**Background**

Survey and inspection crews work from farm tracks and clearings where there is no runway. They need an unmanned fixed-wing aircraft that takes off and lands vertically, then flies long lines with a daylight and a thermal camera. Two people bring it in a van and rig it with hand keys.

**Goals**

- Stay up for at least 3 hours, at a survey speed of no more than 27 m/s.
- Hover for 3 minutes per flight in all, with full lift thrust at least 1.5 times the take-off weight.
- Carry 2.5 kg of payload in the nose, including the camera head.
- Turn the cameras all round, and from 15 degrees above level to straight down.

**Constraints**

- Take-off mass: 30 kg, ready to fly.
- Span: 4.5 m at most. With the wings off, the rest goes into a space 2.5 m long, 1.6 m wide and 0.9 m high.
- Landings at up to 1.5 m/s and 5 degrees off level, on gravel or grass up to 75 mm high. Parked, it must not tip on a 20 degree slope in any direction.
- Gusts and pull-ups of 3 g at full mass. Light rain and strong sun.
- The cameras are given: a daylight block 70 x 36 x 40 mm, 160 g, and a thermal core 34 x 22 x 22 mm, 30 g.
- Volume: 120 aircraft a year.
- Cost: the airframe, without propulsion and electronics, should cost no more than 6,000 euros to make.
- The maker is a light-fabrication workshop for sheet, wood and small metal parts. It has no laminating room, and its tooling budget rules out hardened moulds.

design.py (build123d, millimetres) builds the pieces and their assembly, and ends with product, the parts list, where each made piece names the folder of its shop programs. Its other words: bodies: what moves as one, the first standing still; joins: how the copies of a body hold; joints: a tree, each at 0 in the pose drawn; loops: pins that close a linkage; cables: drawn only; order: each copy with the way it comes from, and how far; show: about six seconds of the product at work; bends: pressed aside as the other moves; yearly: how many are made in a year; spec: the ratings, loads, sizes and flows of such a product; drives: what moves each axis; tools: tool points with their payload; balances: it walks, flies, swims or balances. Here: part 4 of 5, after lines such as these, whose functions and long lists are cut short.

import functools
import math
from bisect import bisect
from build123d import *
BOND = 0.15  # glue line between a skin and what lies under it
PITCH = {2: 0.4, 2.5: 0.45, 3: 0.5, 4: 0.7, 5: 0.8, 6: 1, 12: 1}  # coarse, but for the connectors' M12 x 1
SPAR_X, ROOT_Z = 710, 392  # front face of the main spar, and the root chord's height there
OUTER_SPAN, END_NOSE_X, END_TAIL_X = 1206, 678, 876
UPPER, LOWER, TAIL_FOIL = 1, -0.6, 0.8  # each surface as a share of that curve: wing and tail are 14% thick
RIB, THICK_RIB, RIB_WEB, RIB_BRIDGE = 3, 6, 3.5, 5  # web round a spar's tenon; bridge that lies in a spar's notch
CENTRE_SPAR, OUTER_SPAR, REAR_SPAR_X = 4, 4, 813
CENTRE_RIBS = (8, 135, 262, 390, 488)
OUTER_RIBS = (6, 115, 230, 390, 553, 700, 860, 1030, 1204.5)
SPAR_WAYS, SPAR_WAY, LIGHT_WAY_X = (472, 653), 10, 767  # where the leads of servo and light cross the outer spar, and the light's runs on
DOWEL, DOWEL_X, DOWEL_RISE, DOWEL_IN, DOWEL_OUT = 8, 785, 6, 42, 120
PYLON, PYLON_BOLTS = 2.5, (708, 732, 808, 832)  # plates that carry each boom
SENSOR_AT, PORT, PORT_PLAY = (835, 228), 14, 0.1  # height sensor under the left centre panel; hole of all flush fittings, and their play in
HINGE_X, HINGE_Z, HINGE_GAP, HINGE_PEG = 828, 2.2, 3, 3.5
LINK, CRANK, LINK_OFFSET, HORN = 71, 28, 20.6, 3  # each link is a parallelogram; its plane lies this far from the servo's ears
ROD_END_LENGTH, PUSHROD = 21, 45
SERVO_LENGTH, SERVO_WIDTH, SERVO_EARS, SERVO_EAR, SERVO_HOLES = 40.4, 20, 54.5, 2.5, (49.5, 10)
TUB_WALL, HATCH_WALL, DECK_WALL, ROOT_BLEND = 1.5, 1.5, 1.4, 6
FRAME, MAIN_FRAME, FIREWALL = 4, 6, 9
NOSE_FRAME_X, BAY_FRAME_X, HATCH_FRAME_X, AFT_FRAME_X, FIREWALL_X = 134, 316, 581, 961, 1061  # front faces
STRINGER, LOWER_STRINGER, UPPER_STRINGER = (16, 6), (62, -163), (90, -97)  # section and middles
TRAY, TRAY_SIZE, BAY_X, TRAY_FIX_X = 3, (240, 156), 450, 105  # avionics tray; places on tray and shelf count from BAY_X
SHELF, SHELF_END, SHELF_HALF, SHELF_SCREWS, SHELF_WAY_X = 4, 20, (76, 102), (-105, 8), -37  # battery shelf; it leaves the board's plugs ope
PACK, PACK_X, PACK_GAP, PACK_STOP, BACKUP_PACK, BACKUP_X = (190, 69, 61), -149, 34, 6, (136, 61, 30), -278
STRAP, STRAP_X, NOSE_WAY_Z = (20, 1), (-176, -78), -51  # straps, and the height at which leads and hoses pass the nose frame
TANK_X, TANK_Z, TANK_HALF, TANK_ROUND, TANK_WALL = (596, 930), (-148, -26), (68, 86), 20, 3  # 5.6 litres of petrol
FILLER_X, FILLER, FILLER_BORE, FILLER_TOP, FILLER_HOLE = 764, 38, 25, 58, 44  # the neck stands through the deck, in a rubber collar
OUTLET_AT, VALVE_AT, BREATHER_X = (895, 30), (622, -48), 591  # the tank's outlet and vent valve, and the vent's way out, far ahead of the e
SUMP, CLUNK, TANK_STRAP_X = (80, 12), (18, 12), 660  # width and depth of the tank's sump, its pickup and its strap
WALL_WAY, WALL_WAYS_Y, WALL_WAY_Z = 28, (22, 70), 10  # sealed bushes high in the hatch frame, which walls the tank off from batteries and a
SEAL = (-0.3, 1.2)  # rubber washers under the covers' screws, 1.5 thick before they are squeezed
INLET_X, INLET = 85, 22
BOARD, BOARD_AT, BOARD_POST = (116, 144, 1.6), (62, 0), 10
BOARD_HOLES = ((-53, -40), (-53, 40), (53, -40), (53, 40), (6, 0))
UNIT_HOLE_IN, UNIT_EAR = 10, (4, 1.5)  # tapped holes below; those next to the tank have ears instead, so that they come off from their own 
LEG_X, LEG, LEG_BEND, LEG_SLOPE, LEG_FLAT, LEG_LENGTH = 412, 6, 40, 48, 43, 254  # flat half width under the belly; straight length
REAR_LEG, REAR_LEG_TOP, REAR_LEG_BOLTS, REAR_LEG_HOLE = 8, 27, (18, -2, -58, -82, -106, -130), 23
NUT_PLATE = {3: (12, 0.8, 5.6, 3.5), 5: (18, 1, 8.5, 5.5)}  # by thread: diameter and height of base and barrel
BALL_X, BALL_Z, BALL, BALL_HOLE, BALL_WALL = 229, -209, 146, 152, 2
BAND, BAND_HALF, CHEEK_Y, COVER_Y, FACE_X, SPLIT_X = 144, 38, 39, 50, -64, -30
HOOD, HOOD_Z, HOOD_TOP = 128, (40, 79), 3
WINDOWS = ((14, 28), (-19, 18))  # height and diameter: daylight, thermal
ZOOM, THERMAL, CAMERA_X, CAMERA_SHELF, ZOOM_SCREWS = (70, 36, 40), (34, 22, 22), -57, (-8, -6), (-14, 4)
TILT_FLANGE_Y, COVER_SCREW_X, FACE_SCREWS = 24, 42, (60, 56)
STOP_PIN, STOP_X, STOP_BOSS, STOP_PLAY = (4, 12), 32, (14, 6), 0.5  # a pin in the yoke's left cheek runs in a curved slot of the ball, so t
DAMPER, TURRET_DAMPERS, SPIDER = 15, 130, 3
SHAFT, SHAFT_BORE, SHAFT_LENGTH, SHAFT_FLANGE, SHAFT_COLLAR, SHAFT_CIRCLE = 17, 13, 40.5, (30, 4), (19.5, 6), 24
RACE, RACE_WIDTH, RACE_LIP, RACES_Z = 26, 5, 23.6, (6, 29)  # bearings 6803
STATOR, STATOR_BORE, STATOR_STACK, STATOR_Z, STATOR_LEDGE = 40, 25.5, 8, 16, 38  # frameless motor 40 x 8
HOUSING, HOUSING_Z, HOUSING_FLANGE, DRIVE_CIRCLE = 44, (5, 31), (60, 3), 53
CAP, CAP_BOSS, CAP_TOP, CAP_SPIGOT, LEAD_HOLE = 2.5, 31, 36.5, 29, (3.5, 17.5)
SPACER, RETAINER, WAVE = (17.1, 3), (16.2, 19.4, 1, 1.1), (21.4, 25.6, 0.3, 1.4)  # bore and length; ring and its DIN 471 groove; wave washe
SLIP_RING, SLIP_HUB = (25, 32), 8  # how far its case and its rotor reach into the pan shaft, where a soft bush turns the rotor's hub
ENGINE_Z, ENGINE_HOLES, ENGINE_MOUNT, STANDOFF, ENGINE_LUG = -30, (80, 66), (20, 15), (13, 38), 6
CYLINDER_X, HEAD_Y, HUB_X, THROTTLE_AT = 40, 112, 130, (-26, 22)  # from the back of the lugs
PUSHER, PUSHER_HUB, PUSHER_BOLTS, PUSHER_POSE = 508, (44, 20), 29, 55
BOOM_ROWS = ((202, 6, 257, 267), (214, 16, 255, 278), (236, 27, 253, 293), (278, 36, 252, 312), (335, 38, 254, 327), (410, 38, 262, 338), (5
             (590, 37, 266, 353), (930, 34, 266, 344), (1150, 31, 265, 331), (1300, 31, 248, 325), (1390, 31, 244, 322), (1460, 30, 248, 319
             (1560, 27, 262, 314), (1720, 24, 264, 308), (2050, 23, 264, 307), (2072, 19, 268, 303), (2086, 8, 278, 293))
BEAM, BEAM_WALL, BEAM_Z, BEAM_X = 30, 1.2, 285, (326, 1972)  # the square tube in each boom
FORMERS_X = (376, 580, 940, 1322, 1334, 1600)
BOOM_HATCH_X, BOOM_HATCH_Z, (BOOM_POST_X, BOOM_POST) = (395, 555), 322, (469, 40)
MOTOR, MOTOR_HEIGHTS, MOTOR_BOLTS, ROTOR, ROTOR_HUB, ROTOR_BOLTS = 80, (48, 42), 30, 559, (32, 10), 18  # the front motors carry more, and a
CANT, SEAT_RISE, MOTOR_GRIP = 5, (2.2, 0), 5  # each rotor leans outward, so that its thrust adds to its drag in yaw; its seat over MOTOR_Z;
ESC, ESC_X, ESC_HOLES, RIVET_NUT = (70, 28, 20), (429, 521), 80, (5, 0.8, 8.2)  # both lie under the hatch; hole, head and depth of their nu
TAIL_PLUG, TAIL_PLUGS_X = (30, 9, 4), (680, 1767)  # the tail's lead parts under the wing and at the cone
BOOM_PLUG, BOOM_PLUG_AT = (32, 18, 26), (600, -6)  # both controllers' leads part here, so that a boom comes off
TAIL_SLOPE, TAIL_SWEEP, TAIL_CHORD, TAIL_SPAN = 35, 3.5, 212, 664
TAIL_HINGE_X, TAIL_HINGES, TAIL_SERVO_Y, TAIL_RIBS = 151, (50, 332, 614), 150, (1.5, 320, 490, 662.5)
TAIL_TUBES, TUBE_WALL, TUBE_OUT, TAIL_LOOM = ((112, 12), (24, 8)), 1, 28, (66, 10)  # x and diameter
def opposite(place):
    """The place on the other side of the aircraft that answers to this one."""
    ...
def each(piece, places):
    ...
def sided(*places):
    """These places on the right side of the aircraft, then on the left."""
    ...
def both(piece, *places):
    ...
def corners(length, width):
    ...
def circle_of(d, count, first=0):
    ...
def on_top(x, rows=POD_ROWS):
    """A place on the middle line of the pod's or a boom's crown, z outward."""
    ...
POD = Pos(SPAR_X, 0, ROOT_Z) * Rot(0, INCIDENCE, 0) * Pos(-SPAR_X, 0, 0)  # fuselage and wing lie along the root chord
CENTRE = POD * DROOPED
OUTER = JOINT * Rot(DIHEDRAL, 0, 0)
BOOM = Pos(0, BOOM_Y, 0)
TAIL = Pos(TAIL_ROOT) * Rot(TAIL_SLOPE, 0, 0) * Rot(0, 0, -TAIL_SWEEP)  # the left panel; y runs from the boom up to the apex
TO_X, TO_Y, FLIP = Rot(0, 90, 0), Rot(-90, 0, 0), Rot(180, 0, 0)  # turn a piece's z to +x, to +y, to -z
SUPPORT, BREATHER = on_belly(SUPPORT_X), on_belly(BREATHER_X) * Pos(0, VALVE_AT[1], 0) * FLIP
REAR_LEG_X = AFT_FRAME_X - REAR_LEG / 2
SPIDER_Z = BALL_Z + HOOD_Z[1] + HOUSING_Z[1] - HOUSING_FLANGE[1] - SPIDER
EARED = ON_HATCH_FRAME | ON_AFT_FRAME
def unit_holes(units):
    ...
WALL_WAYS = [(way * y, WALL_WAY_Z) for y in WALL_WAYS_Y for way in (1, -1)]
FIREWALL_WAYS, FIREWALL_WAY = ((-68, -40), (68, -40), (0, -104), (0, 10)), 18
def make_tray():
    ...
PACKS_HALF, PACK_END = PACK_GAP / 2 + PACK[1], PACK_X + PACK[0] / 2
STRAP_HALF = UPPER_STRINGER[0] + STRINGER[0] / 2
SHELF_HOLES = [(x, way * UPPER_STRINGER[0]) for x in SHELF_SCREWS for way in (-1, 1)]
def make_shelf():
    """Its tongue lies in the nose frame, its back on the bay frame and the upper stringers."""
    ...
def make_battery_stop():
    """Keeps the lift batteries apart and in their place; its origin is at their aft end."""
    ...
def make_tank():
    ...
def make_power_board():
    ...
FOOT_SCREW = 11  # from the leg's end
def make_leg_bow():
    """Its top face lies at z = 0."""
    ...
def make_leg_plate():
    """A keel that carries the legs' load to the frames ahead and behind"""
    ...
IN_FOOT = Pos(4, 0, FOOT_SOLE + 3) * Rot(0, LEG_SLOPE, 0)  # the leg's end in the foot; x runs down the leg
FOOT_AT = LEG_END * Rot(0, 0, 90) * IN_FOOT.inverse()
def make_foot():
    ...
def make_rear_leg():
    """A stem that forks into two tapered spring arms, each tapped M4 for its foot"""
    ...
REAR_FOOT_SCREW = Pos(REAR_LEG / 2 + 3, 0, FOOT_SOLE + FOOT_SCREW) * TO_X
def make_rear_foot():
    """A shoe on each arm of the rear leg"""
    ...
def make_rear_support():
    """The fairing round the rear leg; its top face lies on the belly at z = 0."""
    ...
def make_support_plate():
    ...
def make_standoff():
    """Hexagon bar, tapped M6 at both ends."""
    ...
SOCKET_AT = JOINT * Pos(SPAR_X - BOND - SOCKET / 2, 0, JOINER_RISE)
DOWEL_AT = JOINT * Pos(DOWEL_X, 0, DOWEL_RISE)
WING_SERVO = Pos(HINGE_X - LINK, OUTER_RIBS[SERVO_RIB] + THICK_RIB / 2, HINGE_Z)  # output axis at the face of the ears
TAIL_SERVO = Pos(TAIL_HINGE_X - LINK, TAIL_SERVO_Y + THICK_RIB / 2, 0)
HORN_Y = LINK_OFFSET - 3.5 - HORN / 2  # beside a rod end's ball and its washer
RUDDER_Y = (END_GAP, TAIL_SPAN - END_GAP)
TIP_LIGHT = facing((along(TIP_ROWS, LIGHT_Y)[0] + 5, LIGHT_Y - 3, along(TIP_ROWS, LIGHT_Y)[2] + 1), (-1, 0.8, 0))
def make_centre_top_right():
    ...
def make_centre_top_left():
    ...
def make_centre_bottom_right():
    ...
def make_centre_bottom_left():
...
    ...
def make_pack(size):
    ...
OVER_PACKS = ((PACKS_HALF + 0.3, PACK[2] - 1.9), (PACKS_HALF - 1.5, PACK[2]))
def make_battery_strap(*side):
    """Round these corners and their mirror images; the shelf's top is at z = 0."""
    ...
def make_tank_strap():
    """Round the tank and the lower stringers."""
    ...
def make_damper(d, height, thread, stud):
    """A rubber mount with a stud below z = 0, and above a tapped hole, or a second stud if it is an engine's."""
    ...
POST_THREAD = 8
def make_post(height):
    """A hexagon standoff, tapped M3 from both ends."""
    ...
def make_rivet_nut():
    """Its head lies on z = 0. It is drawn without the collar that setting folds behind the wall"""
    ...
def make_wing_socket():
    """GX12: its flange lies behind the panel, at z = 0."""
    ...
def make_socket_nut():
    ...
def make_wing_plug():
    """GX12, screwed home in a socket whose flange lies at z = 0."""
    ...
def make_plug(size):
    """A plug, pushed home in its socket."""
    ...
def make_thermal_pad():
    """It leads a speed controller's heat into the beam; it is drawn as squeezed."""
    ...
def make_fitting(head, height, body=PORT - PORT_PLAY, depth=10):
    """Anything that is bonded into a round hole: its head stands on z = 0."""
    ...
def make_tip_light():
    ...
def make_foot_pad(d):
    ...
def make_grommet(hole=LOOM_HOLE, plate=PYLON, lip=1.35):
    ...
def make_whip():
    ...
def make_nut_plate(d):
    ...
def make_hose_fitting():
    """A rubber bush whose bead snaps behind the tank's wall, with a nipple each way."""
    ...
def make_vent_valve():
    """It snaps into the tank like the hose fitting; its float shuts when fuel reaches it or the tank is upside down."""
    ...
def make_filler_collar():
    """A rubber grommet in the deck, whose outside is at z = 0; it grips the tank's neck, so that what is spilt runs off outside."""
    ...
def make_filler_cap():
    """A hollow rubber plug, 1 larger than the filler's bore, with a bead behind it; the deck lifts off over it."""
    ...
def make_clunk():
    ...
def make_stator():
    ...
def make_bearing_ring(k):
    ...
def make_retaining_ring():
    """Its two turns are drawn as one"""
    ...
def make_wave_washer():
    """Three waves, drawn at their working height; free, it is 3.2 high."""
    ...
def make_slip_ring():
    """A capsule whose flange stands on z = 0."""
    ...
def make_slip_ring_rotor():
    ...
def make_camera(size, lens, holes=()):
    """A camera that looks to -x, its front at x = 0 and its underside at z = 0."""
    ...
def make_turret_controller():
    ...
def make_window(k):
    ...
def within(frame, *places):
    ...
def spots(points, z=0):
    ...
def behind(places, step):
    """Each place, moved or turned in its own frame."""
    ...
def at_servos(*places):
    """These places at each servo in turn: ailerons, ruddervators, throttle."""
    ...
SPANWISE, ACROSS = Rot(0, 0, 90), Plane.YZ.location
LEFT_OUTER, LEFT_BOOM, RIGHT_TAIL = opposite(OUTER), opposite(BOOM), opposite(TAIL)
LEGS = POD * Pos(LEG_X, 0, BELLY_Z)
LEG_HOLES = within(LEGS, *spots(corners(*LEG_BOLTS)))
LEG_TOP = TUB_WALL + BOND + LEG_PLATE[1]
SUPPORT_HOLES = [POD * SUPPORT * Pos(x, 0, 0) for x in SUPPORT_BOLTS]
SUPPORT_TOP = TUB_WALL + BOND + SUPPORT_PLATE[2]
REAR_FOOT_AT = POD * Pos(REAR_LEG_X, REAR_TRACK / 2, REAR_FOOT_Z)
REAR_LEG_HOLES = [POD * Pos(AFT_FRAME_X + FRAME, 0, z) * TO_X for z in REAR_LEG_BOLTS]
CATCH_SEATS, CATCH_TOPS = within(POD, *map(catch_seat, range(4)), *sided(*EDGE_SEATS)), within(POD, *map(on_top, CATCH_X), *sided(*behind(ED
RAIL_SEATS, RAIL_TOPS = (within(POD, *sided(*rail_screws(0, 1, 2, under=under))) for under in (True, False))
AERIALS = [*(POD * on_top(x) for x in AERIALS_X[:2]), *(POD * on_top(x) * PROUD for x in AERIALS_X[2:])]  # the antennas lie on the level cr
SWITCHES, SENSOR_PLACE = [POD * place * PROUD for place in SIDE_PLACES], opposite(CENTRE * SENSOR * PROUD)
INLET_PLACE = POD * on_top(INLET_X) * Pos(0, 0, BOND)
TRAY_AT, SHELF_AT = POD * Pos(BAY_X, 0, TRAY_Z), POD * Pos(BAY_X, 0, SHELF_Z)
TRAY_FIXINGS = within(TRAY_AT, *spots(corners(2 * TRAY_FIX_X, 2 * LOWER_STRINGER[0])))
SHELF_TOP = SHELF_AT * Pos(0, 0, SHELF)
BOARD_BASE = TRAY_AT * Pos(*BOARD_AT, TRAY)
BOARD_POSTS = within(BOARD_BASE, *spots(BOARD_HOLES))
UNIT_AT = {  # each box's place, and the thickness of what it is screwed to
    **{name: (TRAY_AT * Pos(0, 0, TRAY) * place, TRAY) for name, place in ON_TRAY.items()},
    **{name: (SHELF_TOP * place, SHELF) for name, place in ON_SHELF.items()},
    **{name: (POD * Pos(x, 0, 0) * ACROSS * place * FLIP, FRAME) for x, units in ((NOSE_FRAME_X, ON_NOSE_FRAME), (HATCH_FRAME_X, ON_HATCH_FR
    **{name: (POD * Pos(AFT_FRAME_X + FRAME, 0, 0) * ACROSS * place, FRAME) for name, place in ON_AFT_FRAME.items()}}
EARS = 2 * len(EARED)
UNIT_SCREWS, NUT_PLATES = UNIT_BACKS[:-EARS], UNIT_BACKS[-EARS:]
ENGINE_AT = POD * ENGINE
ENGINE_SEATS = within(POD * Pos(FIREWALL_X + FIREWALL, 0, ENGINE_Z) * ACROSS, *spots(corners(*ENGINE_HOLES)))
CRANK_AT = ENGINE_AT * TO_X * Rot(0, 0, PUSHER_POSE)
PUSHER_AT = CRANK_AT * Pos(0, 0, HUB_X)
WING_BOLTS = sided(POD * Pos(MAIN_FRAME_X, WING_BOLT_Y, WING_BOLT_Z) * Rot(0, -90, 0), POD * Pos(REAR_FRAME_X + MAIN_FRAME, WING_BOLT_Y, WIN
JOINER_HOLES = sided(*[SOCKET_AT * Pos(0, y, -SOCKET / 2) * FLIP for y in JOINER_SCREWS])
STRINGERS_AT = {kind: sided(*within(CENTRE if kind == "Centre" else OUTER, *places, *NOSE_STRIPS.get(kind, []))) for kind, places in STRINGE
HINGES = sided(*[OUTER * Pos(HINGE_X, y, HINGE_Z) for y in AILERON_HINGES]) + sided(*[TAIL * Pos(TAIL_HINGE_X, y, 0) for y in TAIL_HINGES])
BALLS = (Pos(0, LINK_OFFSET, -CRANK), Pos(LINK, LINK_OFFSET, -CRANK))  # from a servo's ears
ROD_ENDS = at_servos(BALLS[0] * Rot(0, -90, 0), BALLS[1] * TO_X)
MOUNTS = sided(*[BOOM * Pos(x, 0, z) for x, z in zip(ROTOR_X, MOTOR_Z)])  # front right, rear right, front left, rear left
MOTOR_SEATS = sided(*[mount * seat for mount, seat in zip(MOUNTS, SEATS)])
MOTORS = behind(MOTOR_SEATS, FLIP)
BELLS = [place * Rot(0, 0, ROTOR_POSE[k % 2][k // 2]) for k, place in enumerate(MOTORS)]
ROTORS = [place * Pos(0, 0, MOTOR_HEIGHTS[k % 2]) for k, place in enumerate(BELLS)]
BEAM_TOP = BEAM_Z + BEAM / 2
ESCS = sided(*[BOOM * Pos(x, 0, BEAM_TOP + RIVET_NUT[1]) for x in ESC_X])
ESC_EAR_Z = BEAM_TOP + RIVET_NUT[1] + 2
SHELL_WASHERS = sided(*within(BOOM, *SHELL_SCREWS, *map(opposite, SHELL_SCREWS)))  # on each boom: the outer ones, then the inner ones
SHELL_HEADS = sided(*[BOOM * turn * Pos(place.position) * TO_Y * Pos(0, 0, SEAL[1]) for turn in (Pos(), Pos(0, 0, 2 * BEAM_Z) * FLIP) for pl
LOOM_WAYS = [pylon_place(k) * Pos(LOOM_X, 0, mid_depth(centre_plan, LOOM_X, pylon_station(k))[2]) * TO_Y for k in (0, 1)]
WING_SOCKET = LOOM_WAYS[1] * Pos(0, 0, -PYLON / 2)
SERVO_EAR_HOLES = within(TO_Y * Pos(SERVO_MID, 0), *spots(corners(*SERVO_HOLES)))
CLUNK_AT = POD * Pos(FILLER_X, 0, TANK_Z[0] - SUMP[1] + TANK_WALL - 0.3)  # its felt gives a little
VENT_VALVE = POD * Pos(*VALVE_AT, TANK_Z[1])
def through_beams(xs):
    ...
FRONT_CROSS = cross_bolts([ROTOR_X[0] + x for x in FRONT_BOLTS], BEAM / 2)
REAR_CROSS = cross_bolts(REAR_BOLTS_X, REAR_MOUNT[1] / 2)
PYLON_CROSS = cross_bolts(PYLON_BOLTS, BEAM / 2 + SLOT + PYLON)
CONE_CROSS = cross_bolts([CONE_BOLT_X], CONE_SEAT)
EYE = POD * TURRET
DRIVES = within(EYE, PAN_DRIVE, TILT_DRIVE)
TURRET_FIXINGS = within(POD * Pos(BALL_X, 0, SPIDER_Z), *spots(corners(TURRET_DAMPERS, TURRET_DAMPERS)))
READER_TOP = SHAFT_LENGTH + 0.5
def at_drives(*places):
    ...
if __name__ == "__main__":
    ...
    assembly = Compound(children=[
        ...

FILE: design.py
        INLET_PLACE * make_fitting(INLET + 3, 1, INLET - PORT_PLAY, 5),  # Inlet filter-1
        *each(make_grommet(WALL_WAY, FRAME), within(POD * Pos(HATCH_FRAME_X + FRAME / 2, 0, 0) * ACROSS, *spots(WALL_WAYS))),  # Wall grommet
        *each(make_fitting(50, 16), AERIALS[:2]),  # Satellite antenna
        AERIALS[2] * make_fitting(24, 14),  # Strobe-1
        AERIALS[3] * make_whip(),  # Radio whip-1

        LEGS * make_leg_bow(),  # Leg bow-1
        LEGS * Pos(0, 0, TUB_WALL + BOND) * make_leg_plate(),  # Leg plate-1
        *each(standard("ISO7380 M5x35"), behind(LEG_HOLES, Pos(0, 0, -LEG) * FLIP)),  # Leg bolt
        *each(standard("ISO7093 M5"), behind(LEG_HOLES, Pos(0, 0, LEG_TOP))),  # Leg washer
        *each(standard("ISO10511 M5"), behind(LEG_HOLES, Pos(0, 0, LEG_TOP + WASHERS[5][2]))),  # Leg nut
        *both(make_foot(), LEGS * FOOT_AT),  # Foot
        *both(make_foot_pad(40), LEGS * FOOT_AT),  # Foot pad
        *each(standard("ISO7380 M4x8"), [*sided(LEGS * FOOT_AT * IN_FOOT * Pos(-FOOT_SCREW, 0, LEG / 2 + 3)), *sided(REAR_FOOT_AT * REAR_FOOT_SCREW)]),  # Foot screw
        POD * SUPPORT * make_rear_support(),  # Rear support-1
        *each(standard("INSERT M4x6"), SUPPORT_HOLES),  # Support insert
        POD * SUPPORT * Pos(0, 0, TUB_WALL + BOND) * make_support_plate(),  # Support plate-1
        *each(standard("ISO7093 M4"), behind(SUPPORT_HOLES, Pos(0, 0, SUPPORT_TOP))),  # Support washer
        *each(standard("ISO7380 M4x12"), behind(SUPPORT_HOLES, Pos(0, 0, SUPPORT_TOP + WASHERS[4][2]))),  # Support screw
        POD * Pos(REAR_LEG_X, 0, 0) * make_rear_leg(),  # Rear leg-1
        *each(make_nut_plate(5), REAR_LEG_HOLES),  # Rear leg nut plate
        *each(standard("ISO4762 M5x20"), behind(REAR_LEG_HOLES, FLIP * Pos(0, 0, FRAME + REAR_LEG))),  # Rear leg screw
        *both(make_rear_foot(), REAR_FOOT_AT),  # Rear foot
        *both(make_foot_pad(30), REAR_FOOT_AT),  # Rear foot pad

        TRAY_AT * make_tray(),  # Tray-1
        *each(make_damper(DAMPER, DAMPER, 4, 10), behind(TRAY_FIXINGS + TURRET_FIXINGS, Pos(0, 0, -DAMPER))),  # Damper
        *each(standard("ISO4032 M4"), behind(TRAY_FIXINGS, Pos(0, 0, -DAMPER - STRINGER[1]) * FLIP) + behind(TURRET_FIXINGS, Pos(0, 0, -DAMPER - FRAME) * FLIP)),  # Damper nut
        *each(standard("ISO7380 M4x8"), behind(TRAY_FIXINGS, Pos(0, 0, TRAY)) + behind(TURRET_FIXINGS, Pos(0, 0, SPIDER))),  # Damper screw
        BOARD_BASE * Pos(0, 0, BOARD_POST) * make_power_board(),  # Power board-1
        *each(make_post(BOARD_POST), BOARD_POSTS),  # Board post
        *each(standard("ISO7380 M3x6"), behind(BOARD_POSTS, Pos(0, 0, -TRAY) * FLIP) + behind(BOARD_POSTS, Pos(0, 0, BOARD_POST + BOARD[2]))),  # Board screw
        UNIT_AT["Autopilot"][0] * make_unit("Autopilot"),  # Autopilot-1
        UNIT_AT["Navigation unit"][0] * make_unit("Navigation unit"),  # Navigation unit-1
        UNIT_AT["Radio"][0] * make_unit("Radio"),  # Radio-1
        UNIT_AT["Power unit"][0] * make_unit("Power unit"),  # Power unit-1
        UNIT_AT["Bus block"][0] * make_unit("Bus block"),  # Bus block-1
        UNIT_AT["Main switch"][0] * make_unit("Main switch"),  # Main switch-1
        UNIT_AT["Charger"][0] * make_unit("Charger"),  # Charger-1
        UNIT_AT["Engine control"][0] * make_unit("Engine control"),  # Engine control-1
        UNIT_AT["Ignition box"][0] * make_unit("Ignition box"),  # Ignition box-1

        UNIT_AT["Fuel pump"][0] * make_unit("Fuel pump"),  # Fuel pump-1
        UNIT_AT["Fuel filter"][0] * make_unit("Fuel filter"),  # Fuel filter-1
        *each(standard("ISO7380 M3x8"), UNIT_SCREWS),  # Box screw
        *each(make_nut_plate(3), NUT_PLATES),  # Nut plate
        *each(standard("ISO4762 M3x10"), behind(NUT_PLATES, FLIP * Pos(0, 0, FRAME + UNIT_EAR[1]))),  # Ear screw
        SHELF_AT * make_shelf(),  # Shelf-1
        *each(standard("TAPPING 2.9x9.5"), within(SHELF_TOP, *spots(SHELF_HOLES))),  # Shelf screw
        SHELF_TOP * Pos(PACK_END, 0) * make_battery_stop(),  # Battery stop-1
        *both(make_pack(PACK), SHELF_TOP * Pos(PACK_X, PACKS_HALF - PACK[1] / 2)),  # Lift battery
        SHELF_TOP * Pos(BACKUP_X, 0) * SPANWISE * make_pack(BACKUP_PACK),  # Backup battery-1
        SHELF_TOP * Pos(STRAP_X[0], 0) * make_battery_strap((PACKS_HALF, -SHELF), *OVER_PACKS),  # Front strap-1
        SHELF_TOP * Pos(STRAP_X[1], 0) * make_battery_strap((STRAP_HALF, -SHELF - STRINGER[1]), (STRAP_HALF, 0), *OVER_PACKS),  # Rear strap-1
        SHELF_TOP * Pos(BACKUP_X, 0) * make_battery_strap(*[(BACKUP_PACK[0] / 2, z) for z in (-SHELF, BACKUP_PACK[2])]),  # Backup strap-1
        POD * make_tank(),  # Tank-1
        POD * Pos(TANK_STRAP_X, 0, 0) * make_tank_strap(),  # Tank strap-1
        POD * Pos(FILLER_X, 0, FILLER_TOP) * make_filler_cap(),  # Filler cap-1
        CLUNK_AT * make_clunk(),  # Fuel pickup-1
        POD * Pos(*OUTLET_AT, TANK_Z[1]) * make_hose_fitting(),  # Tank fitting-1
        VENT_VALVE * make_vent_valve(),  # Vent valve-1
        POD * on_top(FILLER_X) * make_filler_collar(),  # Filler collar-1

        *each(make_damper(*ENGINE_MOUNT, 6, 18), ENGINE_SEATS),  # Engine mount
        *each(standard("ISO7093 M6"), behind(ENGINE_SEATS, Pos(0, 0, -FIREWALL) * FLIP)),  # Firewall washer
        *each(standard("ISO10511 M6"), behind(ENGINE_SEATS, Pos(0, 0, -FIREWALL - WASHERS[6][2]) * FLIP)),  # Firewall nut
        *each(make_grommet(FIREWALL_WAY, FIREWALL), within(POD * Pos(FIREWALL_X + FIREWALL / 2, 0, 0) * ACROSS, *spots(FIREWALL_WAYS))),  # Firewall grommet
        *each(make_standoff(), behind(ENGINE_SEATS, Pos(0, 0, ENGINE_MOUNT[1]))),  # Standoff
        *each(standard("ISO4762 M6x16"), behind(ENGINE_SEATS, Pos(0, 0, ENGINE_MOUNT[1] + STANDOFF[1] + ENGINE_LUG))),  # Engine screw
        ENGINE_AT * make_engine(),  # Engine-1
        ENGINE_AT * make_muffler(),  # Muffler-1
        *each(make_plug_cap(), within(ENGINE_AT, *PLUG_CAPS)),  # Plug cap
        ENGINE_AT * THROTTLE * SPANWISE * make_throttle(),  # Throttle-1
        CRANK_AT * make_crankshaft(),  # Crankshaft-1
        PUSHER_AT * make_pusher(),  # Pusher-1
        PUSHER_AT * Pos(0, 0, PUSHER_HUB[1]) * make_pusher_plate(),  # Pusher plate-1
        *each(standard("ISO4762 M4x30"), within(PUSHER_AT, *spots(circle_of(PUSHER_BOLTS, 4, 45), PUSHER_HUB[1] + PUSHER_PLATE))),  # Pusher screw

        POD * Pos(SPAR_X, 0, 0) * make_centre_main_spar(),  # Centre main spar-1
        POD * Pos(REAR_SPAR_X, 0, 0) * make_centre_rear_spar(),  # Centre rear spar-1
        *both(make_centre_rib(0), CENTRE * Pos(0, CENTRE_RIBS[0], 0)),  # Centre rib A
        *both(make_centre_rib(1), CENTRE * Pos(0, CENTRE_RIBS[1], 0)),  # Centre rib B
        *both(make_centre_rib(2), CENTRE * Pos(0, CENTRE_RIBS[2], 0)),  # Centre rib C
        *both(make_centre_rib(3), CENTRE * Pos(0, CENTRE_RIBS[3], 0)),  # Centre rib D
        *both(make_centre_rib(4), CENTRE * Pos(0, CENTRE_RIBS[4], 0)),  # Centre rib E
        *each(make_wing_stringer("Centre"), STRINGERS_AT["Centre"]),  # Centre stringer
        CENTRE * make_box_cover_right(UPPER),  # Box top right-1
        opposite(CENTRE) * make_box_cover_left(UPPER),  # Box top left-1
        CENTRE * make_box_cover_right(LOWER),  # Box bottom right-1
        opposite(CENTRE) * make_box_cover_left(LOWER),  # Box bottom left-1
        *both(make_pylon(0), pylon_place(0)),  # Inner pylon
        *both(make_pylon(1), pylon_place(1)),  # Outer pylon
        *both(make_grommet(), LOOM_WAYS[0]),  # Grommet
        *both(make_wing_socket(), WING_SOCKET),  # Wing socket
        *both(make_socket_nut(), WING_SOCKET * Pos(0, 0, PYLON)),  # Socket nut
        *both(make_wing_plug(), WING_SOCKET),  # Wing plug
        *both(make_inner_socket(), SOCKET_AT * SPANWISE),  # Inner socket
        CENTRE * make_centre_top_right(),  # Centre top skin right-1
        opposite(CENTRE) * make_centre_top_left(),  # Centre top skin left-1
        CENTRE * make_centre_bottom_right(),  # Centre bottom skin right-1
        opposite(CENTRE) * make_centre_bottom_left(),  # Centre bottom skin left-1
        SENSOR_PLACE * make_fitting(24, 3),  # Height sensor-1
        *each(standard("ISO7093 M6"), WING_BOLTS),  # Wing washer
        *each(standard("ISO4017 M6x20"), behind(WING_BOLTS, Pos(0, 0, WASHERS[6][2]))),  # Wing bolt
        *each(standard("ISO10511 M6"), behind(WING_BOLTS, Pos(0, 0, -MAIN_FRAME - CENTRE_SPAR) * FLIP)),  # Wing nut
        *both(make_joiner(), SOCKET_AT * SPANWISE),  # Joiner
        *each(standard("ISO4762 M3x6"), JOINER_HOLES),  # Joiner screw

        *both(make_outer_main_spar(), OUTER * Pos(SPAR_X + OUTER_SPAR / 2, 0, 0) * SPANWISE),  # Outer main spar
        *both(make_grommet(SPAR_WAY, OUTER_SPAR), *[OUTER * spar_way(y) for y in SPAR_WAYS]),  # Spar grommet
        *both(make_outer_rear_spar(), OUTER * Pos(HINGE_X - SPAR_OFFSET, 0, 0) * SPANWISE),  # Outer rear spar
        *both(make_outer_rib(0), OUTER * Pos(0, OUTER_RIBS[0], 0)),  # Outer rib A
        *both(make_outer_rib(1), OUTER * Pos(0, OUTER_RIBS[1], 0)),  # Outer rib B
        *both(make_outer_rib(2), OUTER * Pos(0, OUTER_RIBS[2], 0)),  # Outer rib C
        *both(make_outer_rib(3), OUTER * Pos(0, OUTER_RIBS[3], 0)),  # Outer rib D
        *both(make_outer_rib(4), OUTER * Pos(0, OUTER_RIBS[4], 0)),  # Outer rib E
        *both(make_outer_rib(5), OUTER * Pos(0, OUTER_RIBS[5], 0)),  # Outer rib F
        *both(make_outer_rib(6), OUTER * Pos(0, OUTER_RIBS[6], 0)),  # Outer rib G
        *both(make_outer_rib(7), OUTER * Pos(0, OUTER_RIBS[7], 0)),  # Outer rib H
        *both(make_outer_rib(8), OUTER * Pos(0, OUTER_RIBS[8], 0)),  # Outer rib I
        *each(make_wing_stringer("Outer"), STRINGERS_AT["Outer"]),  # Outer stringer
        *each(make_wing_stringer("Short"), STRINGERS_AT["Short"]),  # Short stringer
        *both(make_outer_socket(), SOCKET_AT * SPANWISE),  # Outer socket
        *both(make_dowel(), DOWEL_AT * Pos(0, -DOWEL_IN, 0) * TO_Y),  # Dowel
        OUTER * make_outer_top_right(),  # Outer top skin right-1
        LEFT_OUTER * make_outer_top_left(),  # Outer top skin left-1
        OUTER * make_outer_bottom_right(),  # Outer bottom skin right-1
        LEFT_OUTER * make_outer_bottom_left(),  # Outer bottom skin left-1
        OUTER * make_wing_cover_right(),  # Wing servo cover right-1
        LEFT_OUTER * make_wing_cover_left(),  # Wing servo cover left-1
        OUTER * Pos(0, OUTER_SPAN, 0) * make_wing_tip_right(),  # Wing tip right-1
        opposite(OUTER * Pos(0, OUTER_SPAN, 0)) * make_wing_tip_left(),  # Wing tip left-1
        OUTER * Pos(0, OUTER_SPAN, 0) * TIP_LIGHT * make_tip_light(),  # Tip light right-1
        opposite(OUTER * Pos(0, OUTER_SPAN, 0) * TIP_LIGHT) * make_tip_light(),  # Tip light left-1
        *both(make_aileron_spar(), OUTER * Pos(HINGE_X + SPAR_OFFSET, 0, 0) * SPANWISE),  # Aileron spar
        *both(make_aileron_rib(0), OUTER * Pos(0, AILERON_RIBS[0], 0)),  # Aileron root rib
        *both(make_aileron_rib(1), OUTER * Pos(0, AILERON_RIBS[1], 0)),  # Aileron tip rib
        *both(make_aileron_horn(), OUTER * Pos(0, WING_SERVO.position.Y + HORN_Y, 0)),  # Aileron horn
        OUTER * make_aileron_top_right(),  # Aileron top skin right-1
        LEFT_OUTER * make_aileron_top_left(),  # Aileron top skin left-1
        OUTER * make_aileron_bottom_right(),  # Aileron bottom skin right-1
        LEFT_OUTER * make_aileron_bottom_left(),  # Aileron bottom skin left-1

        *both(make_tail_main_tube(), TAIL * Pos(TAIL_TUBES[0][0], -TUBE_OUT, 0) * TO_Y),  # Tail main tube
        *both(make_tail_front_tube(), TAIL * Pos(TAIL_TUBES[1][0], -TUBE_OUT, 0) * TO_Y),  # Tail front tube
        *both(make_tail_rib(), *[TAIL * Pos(0, y, 0) for y in TAIL_RIBS]),  # Tail rib
        *both(make_tail_servo_rib(), TAIL * Pos(0, TAIL_SERVO_Y, 0)),  # Tail servo rib
        *both(make_tail_rear_spar(), TAIL * Pos(TAIL_HINGE_X - SPAR_OFFSET, 0, 0) * SPANWISE),  # Tail rear spar
        *both(make_tail_top(), TAIL * Pos(0, TAIL_SPAN / 2, 0)),  # Tail top skin
        RIGHT_TAIL * make_tail_bottom_right(),  # Tail bottom skin right-1
        TAIL * make_tail_bottom_left(),  # Tail bottom skin left-1
        RIGHT_TAIL * make_tail_cover_right(),  # Tail servo cover right-1
        TAIL * make_tail_cover_left(),  # Tail servo cover left-1
        *both(make_rudder_spar(), TAIL * Pos(TAIL_HINGE_X + SPAR_OFFSET, 0, 0) * SPANWISE),  # Ruddervator spar
        *both(make_rudder_rib(), TAIL * Pos(0, RUDDER_Y[0] + RIB / 2, 0), TAIL * Pos(0, RUDDER_Y[1] - RIB / 2, 0)),  # Ruddervator rib
        *both(make_rudder_horn(), TAIL * Pos(0, TAIL_SERVO.position.Y + HORN_Y, 0)),  # Ruddervator horn
        *both(make_rudder_top(), TAIL * Pos(0, TAIL_SPAN / 2, 0)),  # Ruddervator top skin
        RIGHT_TAIL * make_rudder_bottom_right(),  # Ruddervator bottom skin right-1
        TAIL * make_rudder_bottom_left(),  # Ruddervator bottom skin left-1
        APEX * make_tail_apex(),  # Tail apex-1
        BOOM * make_tail_cone_right(),  # Tail cone right-1
        LEFT_BOOM * make_tail_cone_left(),  # Tail cone left-1
        *each(standard("ISO4762 M4x45"), CONE_CROSS[0]),  # Cone bolt
        *each(standard("ISO10511 M4"), CONE_CROSS[1]),  # Cone nut

        *each(make_hinge_fork(), HINGES),  # Hinge fork
        *each(make_hinge_eye(), HINGES),  # Hinge eye
        *each(make_hinge_block(0), behind(HINGES, Rot(0, 0, 180))),  # Fork block
        *each(make_hinge_block(1), HINGES),  # Eye block
        OUTER * make_aileron_seal_right(),  # Aileron seal right-1
        LEFT_OUTER * make_aileron_seal_left(),  # Aileron seal left-1
        *both(make_rudder_seal(), TAIL * Pos(0, TAIL_SPAN / 2, 0)),  # Ruddervator seal
        *each(make_servo(), at_servos(TO_Y)),  # Servo
        *each(make_servo_arm(), at_servos(TO_Y * SPANWISE)),  # Servo arm
        *each(standard("ISO7380 M3x12"), at_servos(*behind(SERVO_EAR_HOLES, Pos(0, 0, SERVO_EAR)))),  # Servo screw
        *each(standard("ISO4032 M3"), at_servos(*behind(SERVO_EAR_HOLES, Pos(0, 0, -THICK_RIB) * FLIP))),  # Servo nut
        *each(make_rod_end(), ROD_ENDS),  # Rod end
        *each(make_rod_end_ball(), ROD_ENDS),  # Rod end ball
        *each(standard(f"ROD M3x{PUSHROD}"), at_servos(BALLS[0] * Pos((LINK + PUSHROD) / 2, 0, 0) * TO_X)),  # Pushrod
        *each(standard("ISO4032 M3"), behind(ROD_ENDS, Pos(0, 0, -ROD_END_LENGTH) * FLIP)),  # Pushrod nut
        *each(standard("ISO4762 M3x10"), at_servos(*behind(BALLS, TO_Y * Pos(0, 0, 3)))),  # Link screw
        *each(standard("ISO7089 M3"), at_servos(BALLS[1] * TO_Y * Pos(0, 0, -3 - WASHERS[3][2]))[:4]),  # Horn washer

        *both(make_beam(), BOOM * Pos(0, 0, BEAM_Z)),  # Beam
        *each(make_sleeve(6), through_beams(PYLON_BOLTS)),  # Pylon sleeve
        *each(make_sleeve(4), through_beams(REAR_BOLTS_X)),  # Mount sleeve
        *each(make_tie(0), through_beams(TIES_X[:1])),  # Tie A
        *each(make_tie(1), through_beams(TIES_X[1:2])),  # Tie B
        *each(make_tie(2), through_beams(TIES_X[2:5])),  # Tie C
        *each(make_tie(3), through_beams(TIES_X[5:6])),  # Tie D
        *each(make_tie(4), through_beams(TIES_X[6:])),  # Tie E
        *both(make_rivet_nut(), *[BOOM * Pos(x, 0, BEAM_TOP) for x in RIVET_NUTS_X]),  # Rivet nut
        *both(make_plug(TAIL_PLUG), *[BOOM * Pos(x, 0, BEAM_TOP) for x in TAIL_PLUGS_X]),  # Tail plug
        *both(make_plug(BOOM_PLUG), BOOM * Pos(*BOOM_PLUG_AT, BEAM_TOP)),  # Boom plug
        *both(make_former(0), BOOM * Pos(FORMERS_X[0], 0, 0)),  # Former A
        *both(make_former(1), BOOM * Pos(FORMERS_X[1], 0, 0)),  # Former B
        *both(make_former(2), BOOM * Pos(FORMERS_X[2], 0, 0)),  # Former C
        *both(make_former(3), BOOM * Pos(FORMERS_X[3], 0, 0)),  # Former D
        *both(make_former(4), BOOM * Pos(FORMERS_X[4], 0, 0)),  # Former E
        *both(make_former(5), BOOM * Pos(FORMERS_X[5], 0, 0)),  # Former F
        *both(make_boom_front_right(), BOOM),  # Front shell A
        *both(make_boom_front_left(), BOOM),  # Front shell B
        *both(make_boom_rear_right(), BOOM),  # Rear shell A
        *both(make_boom_rear_left(), BOOM),  # Rear shell B
        *both(make_boom_hatch(), BOOM),  # Boom hatch
        *each(tube(3.3, 8, *SEAL), SHELL_WASHERS),  # Shell washer
        *each(standard("ISO7380 M3x8"), SHELL_HEADS),  # Shell screw
        *both(standard("ROD M3x18"), BOOM * Pos(BOOM_POST_X, 0, ESC_EAR_Z + POST_THREAD - 1)),  # Post stud
        *both(make_post(BOOM_POST), BOOM * Pos(BOOM_POST_X, 0, ESC_EAR_Z)),  # Hatch post
        *both(tube(3.3, 8, *SEAL), BOOM * on_top(BOOM_POST_X, BOOM_ROWS)),  # Hatch washer
        *both(standard("ISO7380 M3x8"), BOOM * Pos(BOOM_POST_X, 0, BOOM_POST_TOP + SEAL[1])),  # Hatch screw
        *each(standard("ISO4762 M6x45"), PYLON_CROSS[0]),  # Pylon bolt
        *each(standard("ISO10511 M6"), PYLON_CROSS[1]),  # Pylon nut
        MOUNTS[0] * make_front_mount_right(),  # Front mount right-1
        MOUNTS[2] * make_front_mount_left(),  # Front mount left-1
        *each(standard("ISO4762 M4x40"), FRONT_CROSS[0]),  # Front mount bolt
        *each(standard("ISO10511 M4"), FRONT_CROSS[1]),  # Front mount nut
        *each(make_rear_mount(), [MOUNTS[1], MOUNTS[3] * Rot(0, 0, 180)]),  # Rear mount
        *each(standard("ISO4762 M4x45"), REAR_CROSS[0]),  # Rear mount bolt
        *each(standard("ISO10511 M4"), REAR_CROSS[1]),  # Rear mount nut
        *each(make_motor_base(0), MOTORS[::2]),  # Front motor stator
        *each(make_motor_bell(0), BELLS[::2]),  # Front motor bell
        *each(make_motor_base(1), MOTORS[1::2]),  # Motor stator
        *each(make_motor_bell(1), BELLS[1::2]),  # Motor bell
        *each(standard("ISO4762 M4x12"), [seat * hole for seat in MOTOR_SEATS for hole in spots(MOTOR_HOLES, MOTOR_GRIP)]),  # Motor screw
        *each(make_rotor(1), ROTORS[::3]),  # Anticlockwise rotor
        *each(make_rotor(-1), ROTORS[1:3]),  # Clockwise rotor
        *each(make_rotor_plate(), behind(ROTORS, Pos(0, 0, ROTOR_HUB[1]))),  # Rotor plate
        *each(standard("ISO4762 M3x18"), [rotor * hole for rotor in ROTORS for hole in spots(circle_of(ROTOR_BOLTS, 2, 90), ROTOR_HUB[1] + ROTOR_PLATE)]),  # Rotor screw
        *each(make_speed_controller(), ESCS),  # Speed controller
        *each(make_thermal_pad(), ESCS),  # Thermal pad
        *both(standard("ISO7380 M3x12"), *[BOOM * Pos(x, 0, ESC_EAR_Z) for x in RIVET_NUTS_X if x != BOOM_POST_X]),  # Controller screw

        POD * Pos(BALL_X, 0, SPIDER_Z) * make_spider(),  # Spider-1
        *each(make_drive_housing(), DRIVES),  # Drive housing
        *each(make_drive_shaft(), DRIVES),  # Drive shaft
        *each(make_drive_cap(), DRIVES),  # Drive cap
        *each(tube(2, LEAD_HOLE[0], HOUSING_Z[1] - 1, HOUSING_Z[1] + CAP + 1), at_drives(Pos(-LEAD_HOLE[1], 0, 0))),  # Lead bush
        *each(make_bearing_ring(0), at_drives(*[Pos(0, 0, z) for z in RACES_Z])),  # Inner ring
        *each(make_bearing_ring(1), at_drives(*[Pos(0, 0, z) for z in RACES_Z])),  # Outer ring
        *each(make_stator(), at_drives(Pos(0, 0, STATOR_Z))),  # Drive stator
        *each(tube(SHAFT, STATOR_BORE - 0.8, -2, STATOR_STACK + 2), at_drives(Pos(0, 0, STATOR_Z))),  # Drive rotor
        *each(make_drive_spacer(), at_drives(Pos(0, 0, RACES_Z[0] + RACE_WIDTH), Pos(0, 0, RACES_Z[1] - SPACER[1]))),  # Drive spacer

        *each(make_retaining_ring(), at_drives(Pos(0, 0, RACE_TOP))),  # Retaining ring
        *each(make_wave_washer(), at_drives(Pos(0, 0, RACE_TOP))),  # Wave washer
        *each(tube(SHAFT, 23, CAP_TOP + 0.5, SHAFT_LENGTH - BREAK), DRIVES),  # Encoder ring
        *each(tube(24, CAP_BOSS, CAP_TOP, READER_TOP), DRIVES),  # Encoder reader
        *each(standard("ISO4762 M3x10"), at_drives(*spots(DRIVE_HOLES, HOUSING_Z[1] + CAP))),  # Drive screw
        *each(standard("ISO7380 M2.5x6"), behind(at_drives(*spots(SHAFT_HOLES, -HOOD_TOP)), FLIP)),  # Flange screw
        DRIVES[0] * Pos(0, 0, READER_TOP) * make_slip_ring(),  # Slip ring-1
        DRIVES[0] * Pos(0, 0, READER_TOP) * make_slip_ring_rotor(),  # Slip ring rotor-1
        DRIVES[0] * Pos(0, 0, READER_TOP - SLIP_RING[1]) * tube(SLIP_HUB - 0.2, SHAFT_BORE + 0.2, 0, 5),  # Slip ring bush-1
        EYE * make_yoke(),  # Yoke-1
        *each(standard("INSERT M3x4"), within(DRIVES[1], *spots(DRIVE_HOLES, DRIVE_SEAT))),  # Yoke insert
        EYE * STOP_AT * standard(f"ISO2338 {STOP_PIN[0]}x{STOP_PIN[1]}"),  # Tilt stop pin-1
        EYE * CONTROLLER_AT * make_turret_controller(),  # Turret controller-1
        *each(make_cheek(), [EYE, EYE * FLIP]),  # Cheek
        *both(standard("TAPPING 2.9x9.5"), *[EYE * Pos(x, COVER_SEAT, 0) * TO_Y for x in (-COVER_SCREW_X, COVER_SCREW_X)]),  # Cheek screw
        EYE * make_ball_back(),  # Ball back-1
        EYE * make_ball_face(),  # Ball face-1
        *each(standard("TAPPING 2.9x9.5"), [EYE * Pos(FACE_SEAT, y, z) * Rot(0, -90, 0) for y, z in corners(*FACE_SCREWS)]),  # Face screw
        EYE * Pos(CAMERA_X, 0, CAMERA_SHELF[1]) * make_camera(ZOOM, WINDOWS[0][1] - 4, ZOOM_SCREWS),  # Zoom camera-1
        *each(standard("ISO7380 M2.5x6"), [EYE * Pos(x, 0, CAMERA_SHELF[0]) * FLIP for x in ZOOM_SCREWS]),  # Camera screw
        EYE * Pos(CAMERA_X, 0, CAMERA_SHELF[0] - THERMAL[2]) * make_camera(THERMAL, WINDOWS[1][1] - 4),  # Thermal camera-1
        EYE * Pos(FACE_X, 0, WINDOWS[0][0]) * TO_X * make_window(0),  # Daylight window-1
        EYE * Pos(FACE_X, 0, WINDOWS[1][0]) * TO_X * make_window(1),  # Thermal window-1
    ])


# The list of pieces: how many of each, and what it is
GREY, DARK, LIGHT = "#9ba7ae paint", "#33383c paint", "#c9cdce paint"
HANDS = ("right", "left")
PIECES = {}


def made(material, finish, **counts):
    for folder, count in counts.items():
        name = " ".join(word.upper() if len(word) == 1 else word for word in folder.capitalize().split("_"))
        PIECES[name] = count, {"folder": folder, "material": material, "finish": finish}


def handed(*folders):
    return {f"{folder}_{hand}": 1 for folder in folders for hand in HANDS}


def lettered(folder, count):
    return {f"{folder}_{letter}": 2 for letter in "abcdefghi"[:count]}


def stock(size, **counts):
    PIECES.update({key.capitalize().replace("_", " "): (count, {"bought": size}) for key, count in counts.items()})


def bought(name, count, sold_as, material, finish, grams, **more):
    PIECES[name] = count, {"bought": sold_as, "material": material, "finish": finish, "grams": grams, **more}


def thread(d, start, end, x=0, y=0, male=False):
    return {"male": male, "d": d, "pitch": PITCH[d], "from": [x, y, start], "to": [x, y, end]}


made("ASA", GREY, tub=1, nose_hatch=1, deck=1, tail_top_skin=2, ruddervator_top_skin=2, boom_hatch=2, **lettered("front_shell", 2), **lettered("rear_shell", 2),
     **handed("centre_top_skin", "centre_bottom_skin", "outer_top_skin", "outer_bottom_skin", "aileron_top_skin", "aileron_bottom_skin", "tail_bottom_skin", "ruddervator_bottom_skin"))
made("PA12", GREY, nose_cone=1, rear_support=1, rear_foot=2, tail_apex=1, **handed("wing_tip", "tail_cone", "wing_servo_cover", "tail_servo_cover"))
made("PA12", LIGHT, yoke=1, cheek=2, ball_back=1)
made("PA12", DARK, ball_face=1, foot=2)
made("PA12", "white plastic", nose_catch=1, seam_catch=4, deck_catch=1, **lettered("spar_catch", 2), **handed("front_rail", "middle_rail", "aft_rail"))
made("plywood", "plywood", nose_frame=1, bay_frame=1, hatch_frame=1, main_frame=1, rear_frame=1, aft_frame=1, firewall=1, turret_deck=1, throttle_plate=1, tray=1, shelf=1, battery_stop=1,
     upper_longeron=2, lower_longeron=2, leg_plate=1, support_plate=1, outer_rear_spar=2, aileron_spar=2, aileron_root_rib=2, aileron_tip_rib=2, tail_rib=8, tail_servo_rib=2, tail_rear_spar=2,
     ruddervator_spar=2, ruddervator_rib=4, **lettered("centre_rib", len(CENTRE_RIBS)), **lettered("outer_rib", len(OUTER_RIBS)), **lettered("former", len(FORMERS_X)))
made("spruce", "spruce", lower_stringer=2, upper_stringer=2, fork_block=len(HINGES), eye_block=len(HINGES), **{f"{kind.lower()}_stringer": len(places) for kind, places in STRINGERS_AT.items()})
made("aluminium 7075-T6", "aluminium", centre_main_spar=1, centre_rear_spar=1, outer_main_spar=2, rear_leg=1, **handed("box_top", "box_bottom"))
made("aluminium 6061-T6", "aluminium", inner_pylon=2, outer_pylon=2, inner_socket=2, outer_socket=2, joiner=2, dowel=2, beam=2, tail_main_tube=2, tail_front_tube=2,
     aileron_horn=2, ruddervator_horn=2, rear_mount=2, standoff=4, spider=1, drive_housing=2, drive_shaft=2, drive_cap=2, drive_spacer=4,
     pylon_sleeve=8, mount_sleeve=4, tie_a=2, tie_b=2, tie_c=6, tie_d=2, tie_e=2, **handed("front_mount"))
made("aluminium 7075-T6", DARK, leg_bow=1)
made("HDPE", "white plastic", tank=1)
made("FR4", "green plastic", power_board=1)

stock("ISO7380 M2.5x6", flange_screw=6, camera_screw=2)
stock("ISO7380 M3x6", board_screw=2 * len(BOARD_HOLES))
stock("ISO7380 M3x8", box_screw=len(UNIT_SCREWS), edge_screw=len(RAIL_TOPS), hatch_screw=2, shell_screw=4 * len(TIES_X))
stock("ISO7380 M3x12", controller_screw=6, servo_screw=20)
stock("ISO7380 M4x10", cover_screw=len(CATCH_TOPS))
stock("ISO7380 M4x8", foot_screw=4, damper_screw=8)
stock("ISO7380 M4x12", support_screw=2)
stock("ISO7380 M5x35", leg_bolt=4)
stock("ISO4762 M3x6", joiner_screw=4)
stock("ISO4762 M3x10", link_screw=10, drive_screw=6, ear_screw=EARS)
stock("ISO4762 M3x18", rotor_screw=8)
stock("ISO4762 M4x12", motor_screw=16)
stock("ISO4762 M4x30", pusher_screw=4)
stock("ISO4762 M4x40", front_mount_bolt=4)
stock("ISO4762 M4x45", rear_mount_bolt=4, cone_bolt=2)
stock("ISO4762 M5x20", rear_leg_screw=len(REAR_LEG_BOLTS))
stock("ISO4762 M6x16", engine_screw=4)
stock("ISO4017 M6x20", wing_bolt=4)
stock("ISO4762 M6x45", pylon_bolt=8)
stock("TAPPING 2.9x9.5", shelf_screw=4, cheek_screw=4, face_screw=4)
stock(f"ISO2338 {STOP_PIN[0]}x{STOP_PIN[1]}", tilt_stop_pin=1)
stock("ISO4032 M3", pushrod_nut=10, servo_nut=20)
stock("ISO4032 M4", damper_nut=8)
stock("ISO10511 M4", front_mount_nut=4, rear_mount_nut=4, cone_nut=2)
stock("ISO10511 M5", leg_nut=4)
stock("ISO10511 M6", wing_nut=4, pylon_nut=8, firewall_nut=4)
stock("ISO7089 M3", horn_washer=4)
stock("INSERT M3x4", yoke_insert=3, rail_insert=len(RAIL_SEATS))
stock("INSERT M4x6", catch_insert=len(CATCH_SEATS), support_insert=2)
stock(f"ROD M3x{PUSHROD}", pushrod=5)
stock("ROD M3x18", post_stud=2)
stock("BEARING 6803", inner_ring=4, outer_ring=4)
stock("FOOT 40x3", foot_pad=2)
stock("FOOT 30x3", rear_foot_pad=2)

ALUMINIUM, BLACK = "aluminium", "black plastic"
LIFT_MOTORS = (("Front motor", 4.5, 6, 120, 375, 245), ("Motor", 3.5, 4.5, 90, 300, 205))  # front and rear: continuous and peak N m, peak A, grams of stator and bell
FULL_THRUST = (185, 140)  # N, of a front and a rear rotor at its motor's peak torque
PETROL_ENGINE = "two-stroke petrol motor, flat twin cylinder, 60 cc, 4 kW, injected, with 500 W starter-generator, muffler and plug caps"
HOBBY_SERVO, ROD_END = "digital servo, standard case, 28 mm aluminium arm, 7.4 V, 2 N m", "female rod end M3, right-hand, bore 3, 2.4 kN"
FRAMELESS, CAPSULE = "frameless motor 40 x 8, 24 V, 0.1 N m, 0.28 N m peak", "capsule slip ring 12.4, 18 ways, 2 A"
RING_ENCODER, PEG_HINGE = "magnetic ring encoder, bore 17, absolute, 17 bit", "pinned peg hinge 3.5, nylon"
PANEL_SOCKET = "GX12 panel socket with its nut, 6 pins, 3 A"
for (name, rated, peak, amps, stator, bell), height in zip(LIFT_MOTORS, MOTOR_HEIGHTS):
    sold_as = f"brushless outrunner motor {MOTOR} x {height}, 12S, 190 rpm/V, {rated} N m, {amps} A and {peak} N m peak"
    bought(f"{name} stator", 2, sold_as, ALUMINIUM, DARK, stator, threads=[thread(4, 0, 8, *hole) for hole in MOTOR_HOLES])
    bought(f"{name} bell", 2, sold_as, ALUMINIUM, "black paint", bell, threads=[thread(3, height, height - 7, x, y) for x, y, _ in ROTOR_HOLES[1:]])
bought("Anticlockwise rotor", 2, "carbon propeller 22 x 7.4, anticlockwise", "carbon fibre", BLACK, 48)
bought("Clockwise rotor", 2, "carbon propeller 22 x 7.4, clockwise", "carbon fibre", BLACK, 48)
bought("Rotor plate", 4, "propeller washer 30, two holes on 18", ALUMINIUM, ALUMINIUM, 4)
bought("Speed controller", 4, "brushless speed controller 12S, 120 A, 150 A for 10 s, potted", ALUMINIUM, "black paint", 135)
bought("Thermal pad", 4, "thermal gap pad 68 x 26 x 1, 3 W/m K, self-adhesive", "silicone", "grey rubber", 4)
bought("Engine", 1, PETROL_ENGINE, ALUMINIUM, "#b9b2a6 paint", 1950)
bought("Crankshaft", 1, PETROL_ENGINE, "steel", ALUMINIUM, 620, threads=[thread(4, HUB_X, HUB_X - 9, x, y) for x, y, _ in PUSHER_HOLES[1:]])
bought("Throttle", 1, PETROL_ENGINE, "steel", "steel", 12, threads=[thread(3, LINK_OFFSET - 3, LINK_OFFSET - 7, CRANK)])
bought("Muffler", 1, PETROL_ENGINE, ALUMINIUM, "#4a423c paint", 280)
bought("Plug cap", 2, PETROL_ENGINE, "steel", "steel", 20)
bought("Pusher", 1, "carbon pusher propeller 20 x 12", "carbon fibre", BLACK, 110)
bought("Pusher plate", 1, "propeller washer 42, four holes on 29", ALUMINIUM, ALUMINIUM, 14)
bought("Engine mount", 4, "rubber buffer mount 20 x 15 M6, two studs 18 mm", "steel", "black rubber", 20,
       threads=[thread(6, 0, -18, male=True), thread(6, ENGINE_MOUNT[1], ENGINE_MOUNT[1] + 18, male=True)])
# On four gel mounts the tray swings at 23 Hz and the turret at 17, far under the 75 to 130 Hz of rotors and engine
bought("Damper", 8, "silicone gel vibration mount 15 x 15 M4, 3 N/mm, stud 10 mm and tapped hole", "steel", "black rubber", 8, threads=[thread(4, 0, -10, male=True), thread(4, DAMPER, DAMPER - 6)])
bought("Servo", 5, HOBBY_SERVO, "ABS", BLACK, 56)
bought("Servo arm", 5, HOBBY_SERVO, ALUMINIUM, ALUMINIUM, 4, threads=[thread(3, LINK_OFFSET - 3, LINK_OFFSET - 7, CRANK)])
bought("Rod end", 10, ROD_END, "steel", "zinc steel", 4.5, threads=[thread(3, -ROD_END_LENGTH, -11)])
bought("Rod end ball", 10, ROD_END, "steel", "chrome", 1.5)
bought("Hinge fork", 14, PEG_HINGE, "PA6", "white plastic", 0.3)
bought("Hinge eye", 14, PEG_HINGE, "PA6", "white plastic", 0.2)
for name, count in (("Aileron seal right", 1), ("Aileron seal left", 1), ("Ruddervator seal", 2)):
    bought(name, count, "curved polyester gap seal 24 x 0.2, self-adhesive along one edge", "PET", "#9ba7ae plastic", 5, flexible=True)
bought("Drive stator", 2, FRAMELESS, "steel", "copper", 60)
bought("Drive rotor", 2, FRAMELESS, "steel", "steel", 22)
bought("Encoder reader", 2, RING_ENCODER, "FR4", "green plastic", 3)
bought("Encoder ring", 2, RING_ENCODER, "steel", "blackened steel", 4)
bought("Slip ring", 1, CAPSULE, "ABS", BLACK, 8)
bought("Slip ring rotor", 1, CAPSULE, "ABS", BLACK, 3)
bought("Slip ring bush", 1, "silicone bush 8 x 13 x 5, 30 Shore A", "silicone", "black rubber", 0.5)
bought("Retaining ring", 2, "spiral retaining ring, a circlip without lugs, for a 17 shaft with a DIN 471 groove", "spring steel", "blackened steel", 0.7, flexible=True)
bought("Wave washer", 2, "wave spring washer for bearing 6000, 25.6 x 21.4 x 0.3, 40 N", "spring steel", "bright steel", 0.365, flexible=True)
bought("Turret controller", 1, "two-axis gimbal driver with inertial sensor, 24 V, 3 A, with 12 V and 5 V outputs of 1 A", "FR4", "green plastic", 14)
bought("Zoom camera", 1, "block camera, 10 x zoom, 12 V 3 W", ALUMINIUM, BLACK, 160, threads=[thread(2.5, 0, 6, x - CAMERA_X) for x in ZOOM_SCREWS])
bought("Thermal camera", 1, "thermal camera core 640 x 512, 5 V 1 W", ALUMINIUM, BLACK, 30)
bought("Daylight window", 1, "coated glass window 28 x 2", "glass", "clear", 3)
bought("Thermal window", 1, "germanium window 18 x 2", "glass", "black paint", 3)
bought("Lift battery", 2, "lithium polymer pack 6S, 12 Ah, 30 C, 40 C for 10 s, with balancer and thermistor", "ABS", "#24457a plastic", 1570)
bought("Backup battery", 1, "lithium polymer pack 6S, 3.3 Ah, with protection and thermistor", "ABS", "#24457a plastic", 460)
for name in ("Front strap", "Rear strap", "Backup strap"):
    bought(name, 1, "hook-and-loop strap 20", "fabric", "black fabric", 10, flexible=True)
for name, count, d, grams in (("Support washer", 2, 4, 0.8), ("Leg washer", 4, 5, 1.2), ("Firewall washer", 4, 6, 2.8), ("Wing washer", 4, 6, 2.8)):
    bought(name, count, f"large or penny washer ISO7093 M{d}, {WASHERS[d][1]} x {WASHERS[d][2]}, zinc steel", "mild steel", "zinc steel", grams)
bought("Tank strap", 1, "hook-and-loop strap 20, long", "fabric", "black fabric", 12, flexible=True)
bought("Filler cap", 1, "fuel filler plug 25, NBR", "rubber NBR", BLACK, 14)
bought("Filler collar", 1, "rubber grommet 38 for a 44 hole in 1.5 plate, NBR", "rubber NBR", "black rubber", 4)
bought("Tank fitting", 1, "tank bush 8, NBR, with nipples for hose 2 x 4", "rubber NBR", "black rubber", 2)
bought("Vent valve", 1, "roll-over tank vent in an NBR bush 8, for hose 2 x 4", "rubber NBR", "black rubber", 5)
for name, count, d, grams in (("Nut plate", EARS, 3, 1), ("Rear leg nut plate", len(REAR_LEG_BOLTS), 5, 3.2)):
    bought(name, count, f"adhesive-bonded nut plate M{d}, self-locking", "stainless steel", "steel", grams, threads=[thread(d, 0, NUT_PLATE[d][3])])
bought("Fuel pickup", 1, "weighted felt fuel pickup 18", "felt", "white fabric", 12)
bought("Board post", len(BOARD_HOLES), "hexagon standoff M3 x 10, female, 5.5 across flats", "brass", "brass", 1.6, threads=[thread(3, 0, BOARD_POST)])
bought("Hatch post", 2, "hexagon standoff M3 x 40, female, 5.5 across flats", "brass", "brass", 8.2,
       threads=[thread(3, 0, POST_THREAD), thread(3, BOOM_POST, BOOM_POST - POST_THREAD)])
bought("Rivet nut", 8, "blind rivet nut M3, flat head, sheet 0.5-2, steel", "zinc steel", "zinc steel", 0.9, threads=[thread(3, -4.5, -RIVET_NUT[2])])
bought("Wing socket", 2, PANEL_SOCKET, "zinc alloy", "nickel", 6.3, threads=[thread(12, 0, 9.5, male=True)])
bought("Socket nut", 2, PANEL_SOCKET, "brass", "nickel", 1, threads=[thread(12, 0, 2)])
bought("Wing plug", 2, "GX aviation plug GX12-6, 6 contacts, 5 mm cable, 125 V, 3 A", "zinc alloy", "nickel", 12.7, threads=[thread(12, 4.6, 9.5)])
bought("Tail plug", 4, "locking servo plug and socket, 3 ways, 3 A", "PA6", BLACK, 1.5)
bought("Boom plug", 2, "latching power plug and socket, 4 poles of 120 A and 4 signal ways, 60 V", "PA6", BLACK, 36)
bought("Cover washer", len(CATCH_TOPS), "rubber washer 4 x 10 x 1.5", "rubber EPDM", "black rubber", 0.2)
for name, count in (("Hatch washer", 2), ("Edge washer", len(RAIL_TOPS)), ("Shell washer", 4 * len(TIES_X))):
    bought(name, count, "rubber washer 3 x 8 x 1.5", "rubber EPDM", "grey rubber", 0.1)
bought("Firewall grommet", 4, "rubber cable bush for an 18 hole in 9 plate", "rubber NBR", "black rubber", 1.5)
bought("Wall grommet", len(WALL_WAYS), "rubber grommet for a 28 hole in 4 plate, NBR", "rubber NBR", "black rubber", 2)  # filled with fuel-proof sealant round the leads
bought("Grommet", 2, "rubber grommet for a 20 hole in 2.5 plate", "rubber EPDM", "black rubber", 1)
bought("Spar grommet", 4, "rubber grommet for a 10 hole in 4 plate", "rubber EPDM", "black rubber", 0.5)
bought("Lead bush", 2, "silicone cable bush 3.5 x 2", "silicone", "black rubber", 0.1)
bought("Pitot tube", 1, "pitot-static tube 6, with two nipples", ALUMINIUM, ALUMINIUM, 8)
bought("Inlet filter", 1, "water-repellent air vent plug 22", "PA6", BLACK, 2)
bought("Arming plug", 1, "sealed arming switch with a pull-out key, 24 V, 2 A", "PA6", DARK, 12)
bought("Ignition switch", 1, "sealed ignition switch 24 V, 5 A", "PA6", DARK, 10)
bought("Satellite antenna", 2, "active GNSS antenna 50", "ASA", LIGHT, 35)
bought("Strobe", 1, "LED strobe 5 V 1 W, white", "PC", "white plastic", 8)
bought("Radio whip", 1, "whip antenna 900 MHz", "ABS", BLACK, 15)
bought("Height sensor", 1, "laser height sensor 5 V", "ABS", BLACK, 12)
bought("Tip light right", 1, "LED position light 8, 5 V, green", "PC", "#1f9d4a plastic", 3)
bought("Tip light left", 1, "LED position light 8, 5 V, red", "PC", "#d2352b plastic", 3)
for name, sold_as, grams in (("Autopilot", "autopilot with airspeed sensor, 5 V 3 W", 110), ("Navigation unit", "inertial navigation unit with two GNSS inputs, 5 V 2 W", 60),
                             ("Radio", "data and video radio, 24 V 10 W", 90), ("Power unit", "generator rectifier and starter, potted, 24 V 500 W, CAN", 260),
                             ("Main switch", "sealed contactor with precharge and 250 A fuse, 60 V, 200 A, 450 A for 30 s, coil 24 V", 250),
                             ("Bus block", "bus bar block 60 V with four 125 A fuses and a CAN monitor of current, cells and temperature", 150), ("Charger", "6S balance charger, 24 V 50 W", 90),
                             ("Engine control", "engine control unit 24 V, with 12 V outputs", 110), ("Ignition box", "twin CDI ignition 12 V", 130),
                             ("Fuel pump", "petrol pump 12 V, regulated to 3 bar", 90), ("Fuel filter", "petrol filter 10 micron", 20)):
    tapped_holes = {} if name in EARED else {"threads": [thread(3, 0, 7, hole.position.X) for hole in unit_holes({name: Pos()})]}
    bought(name, 1, sold_as, ALUMINIUM, DARK, grams, **tapped_holes)


def every(*names):
    """All copies of these pieces; a copy stands for itself."""
    return [copy for name in names for copy in ([f"{name}-{k + 1}" for k in range(PIECES[name][0])] if name in PIECES else [name])]
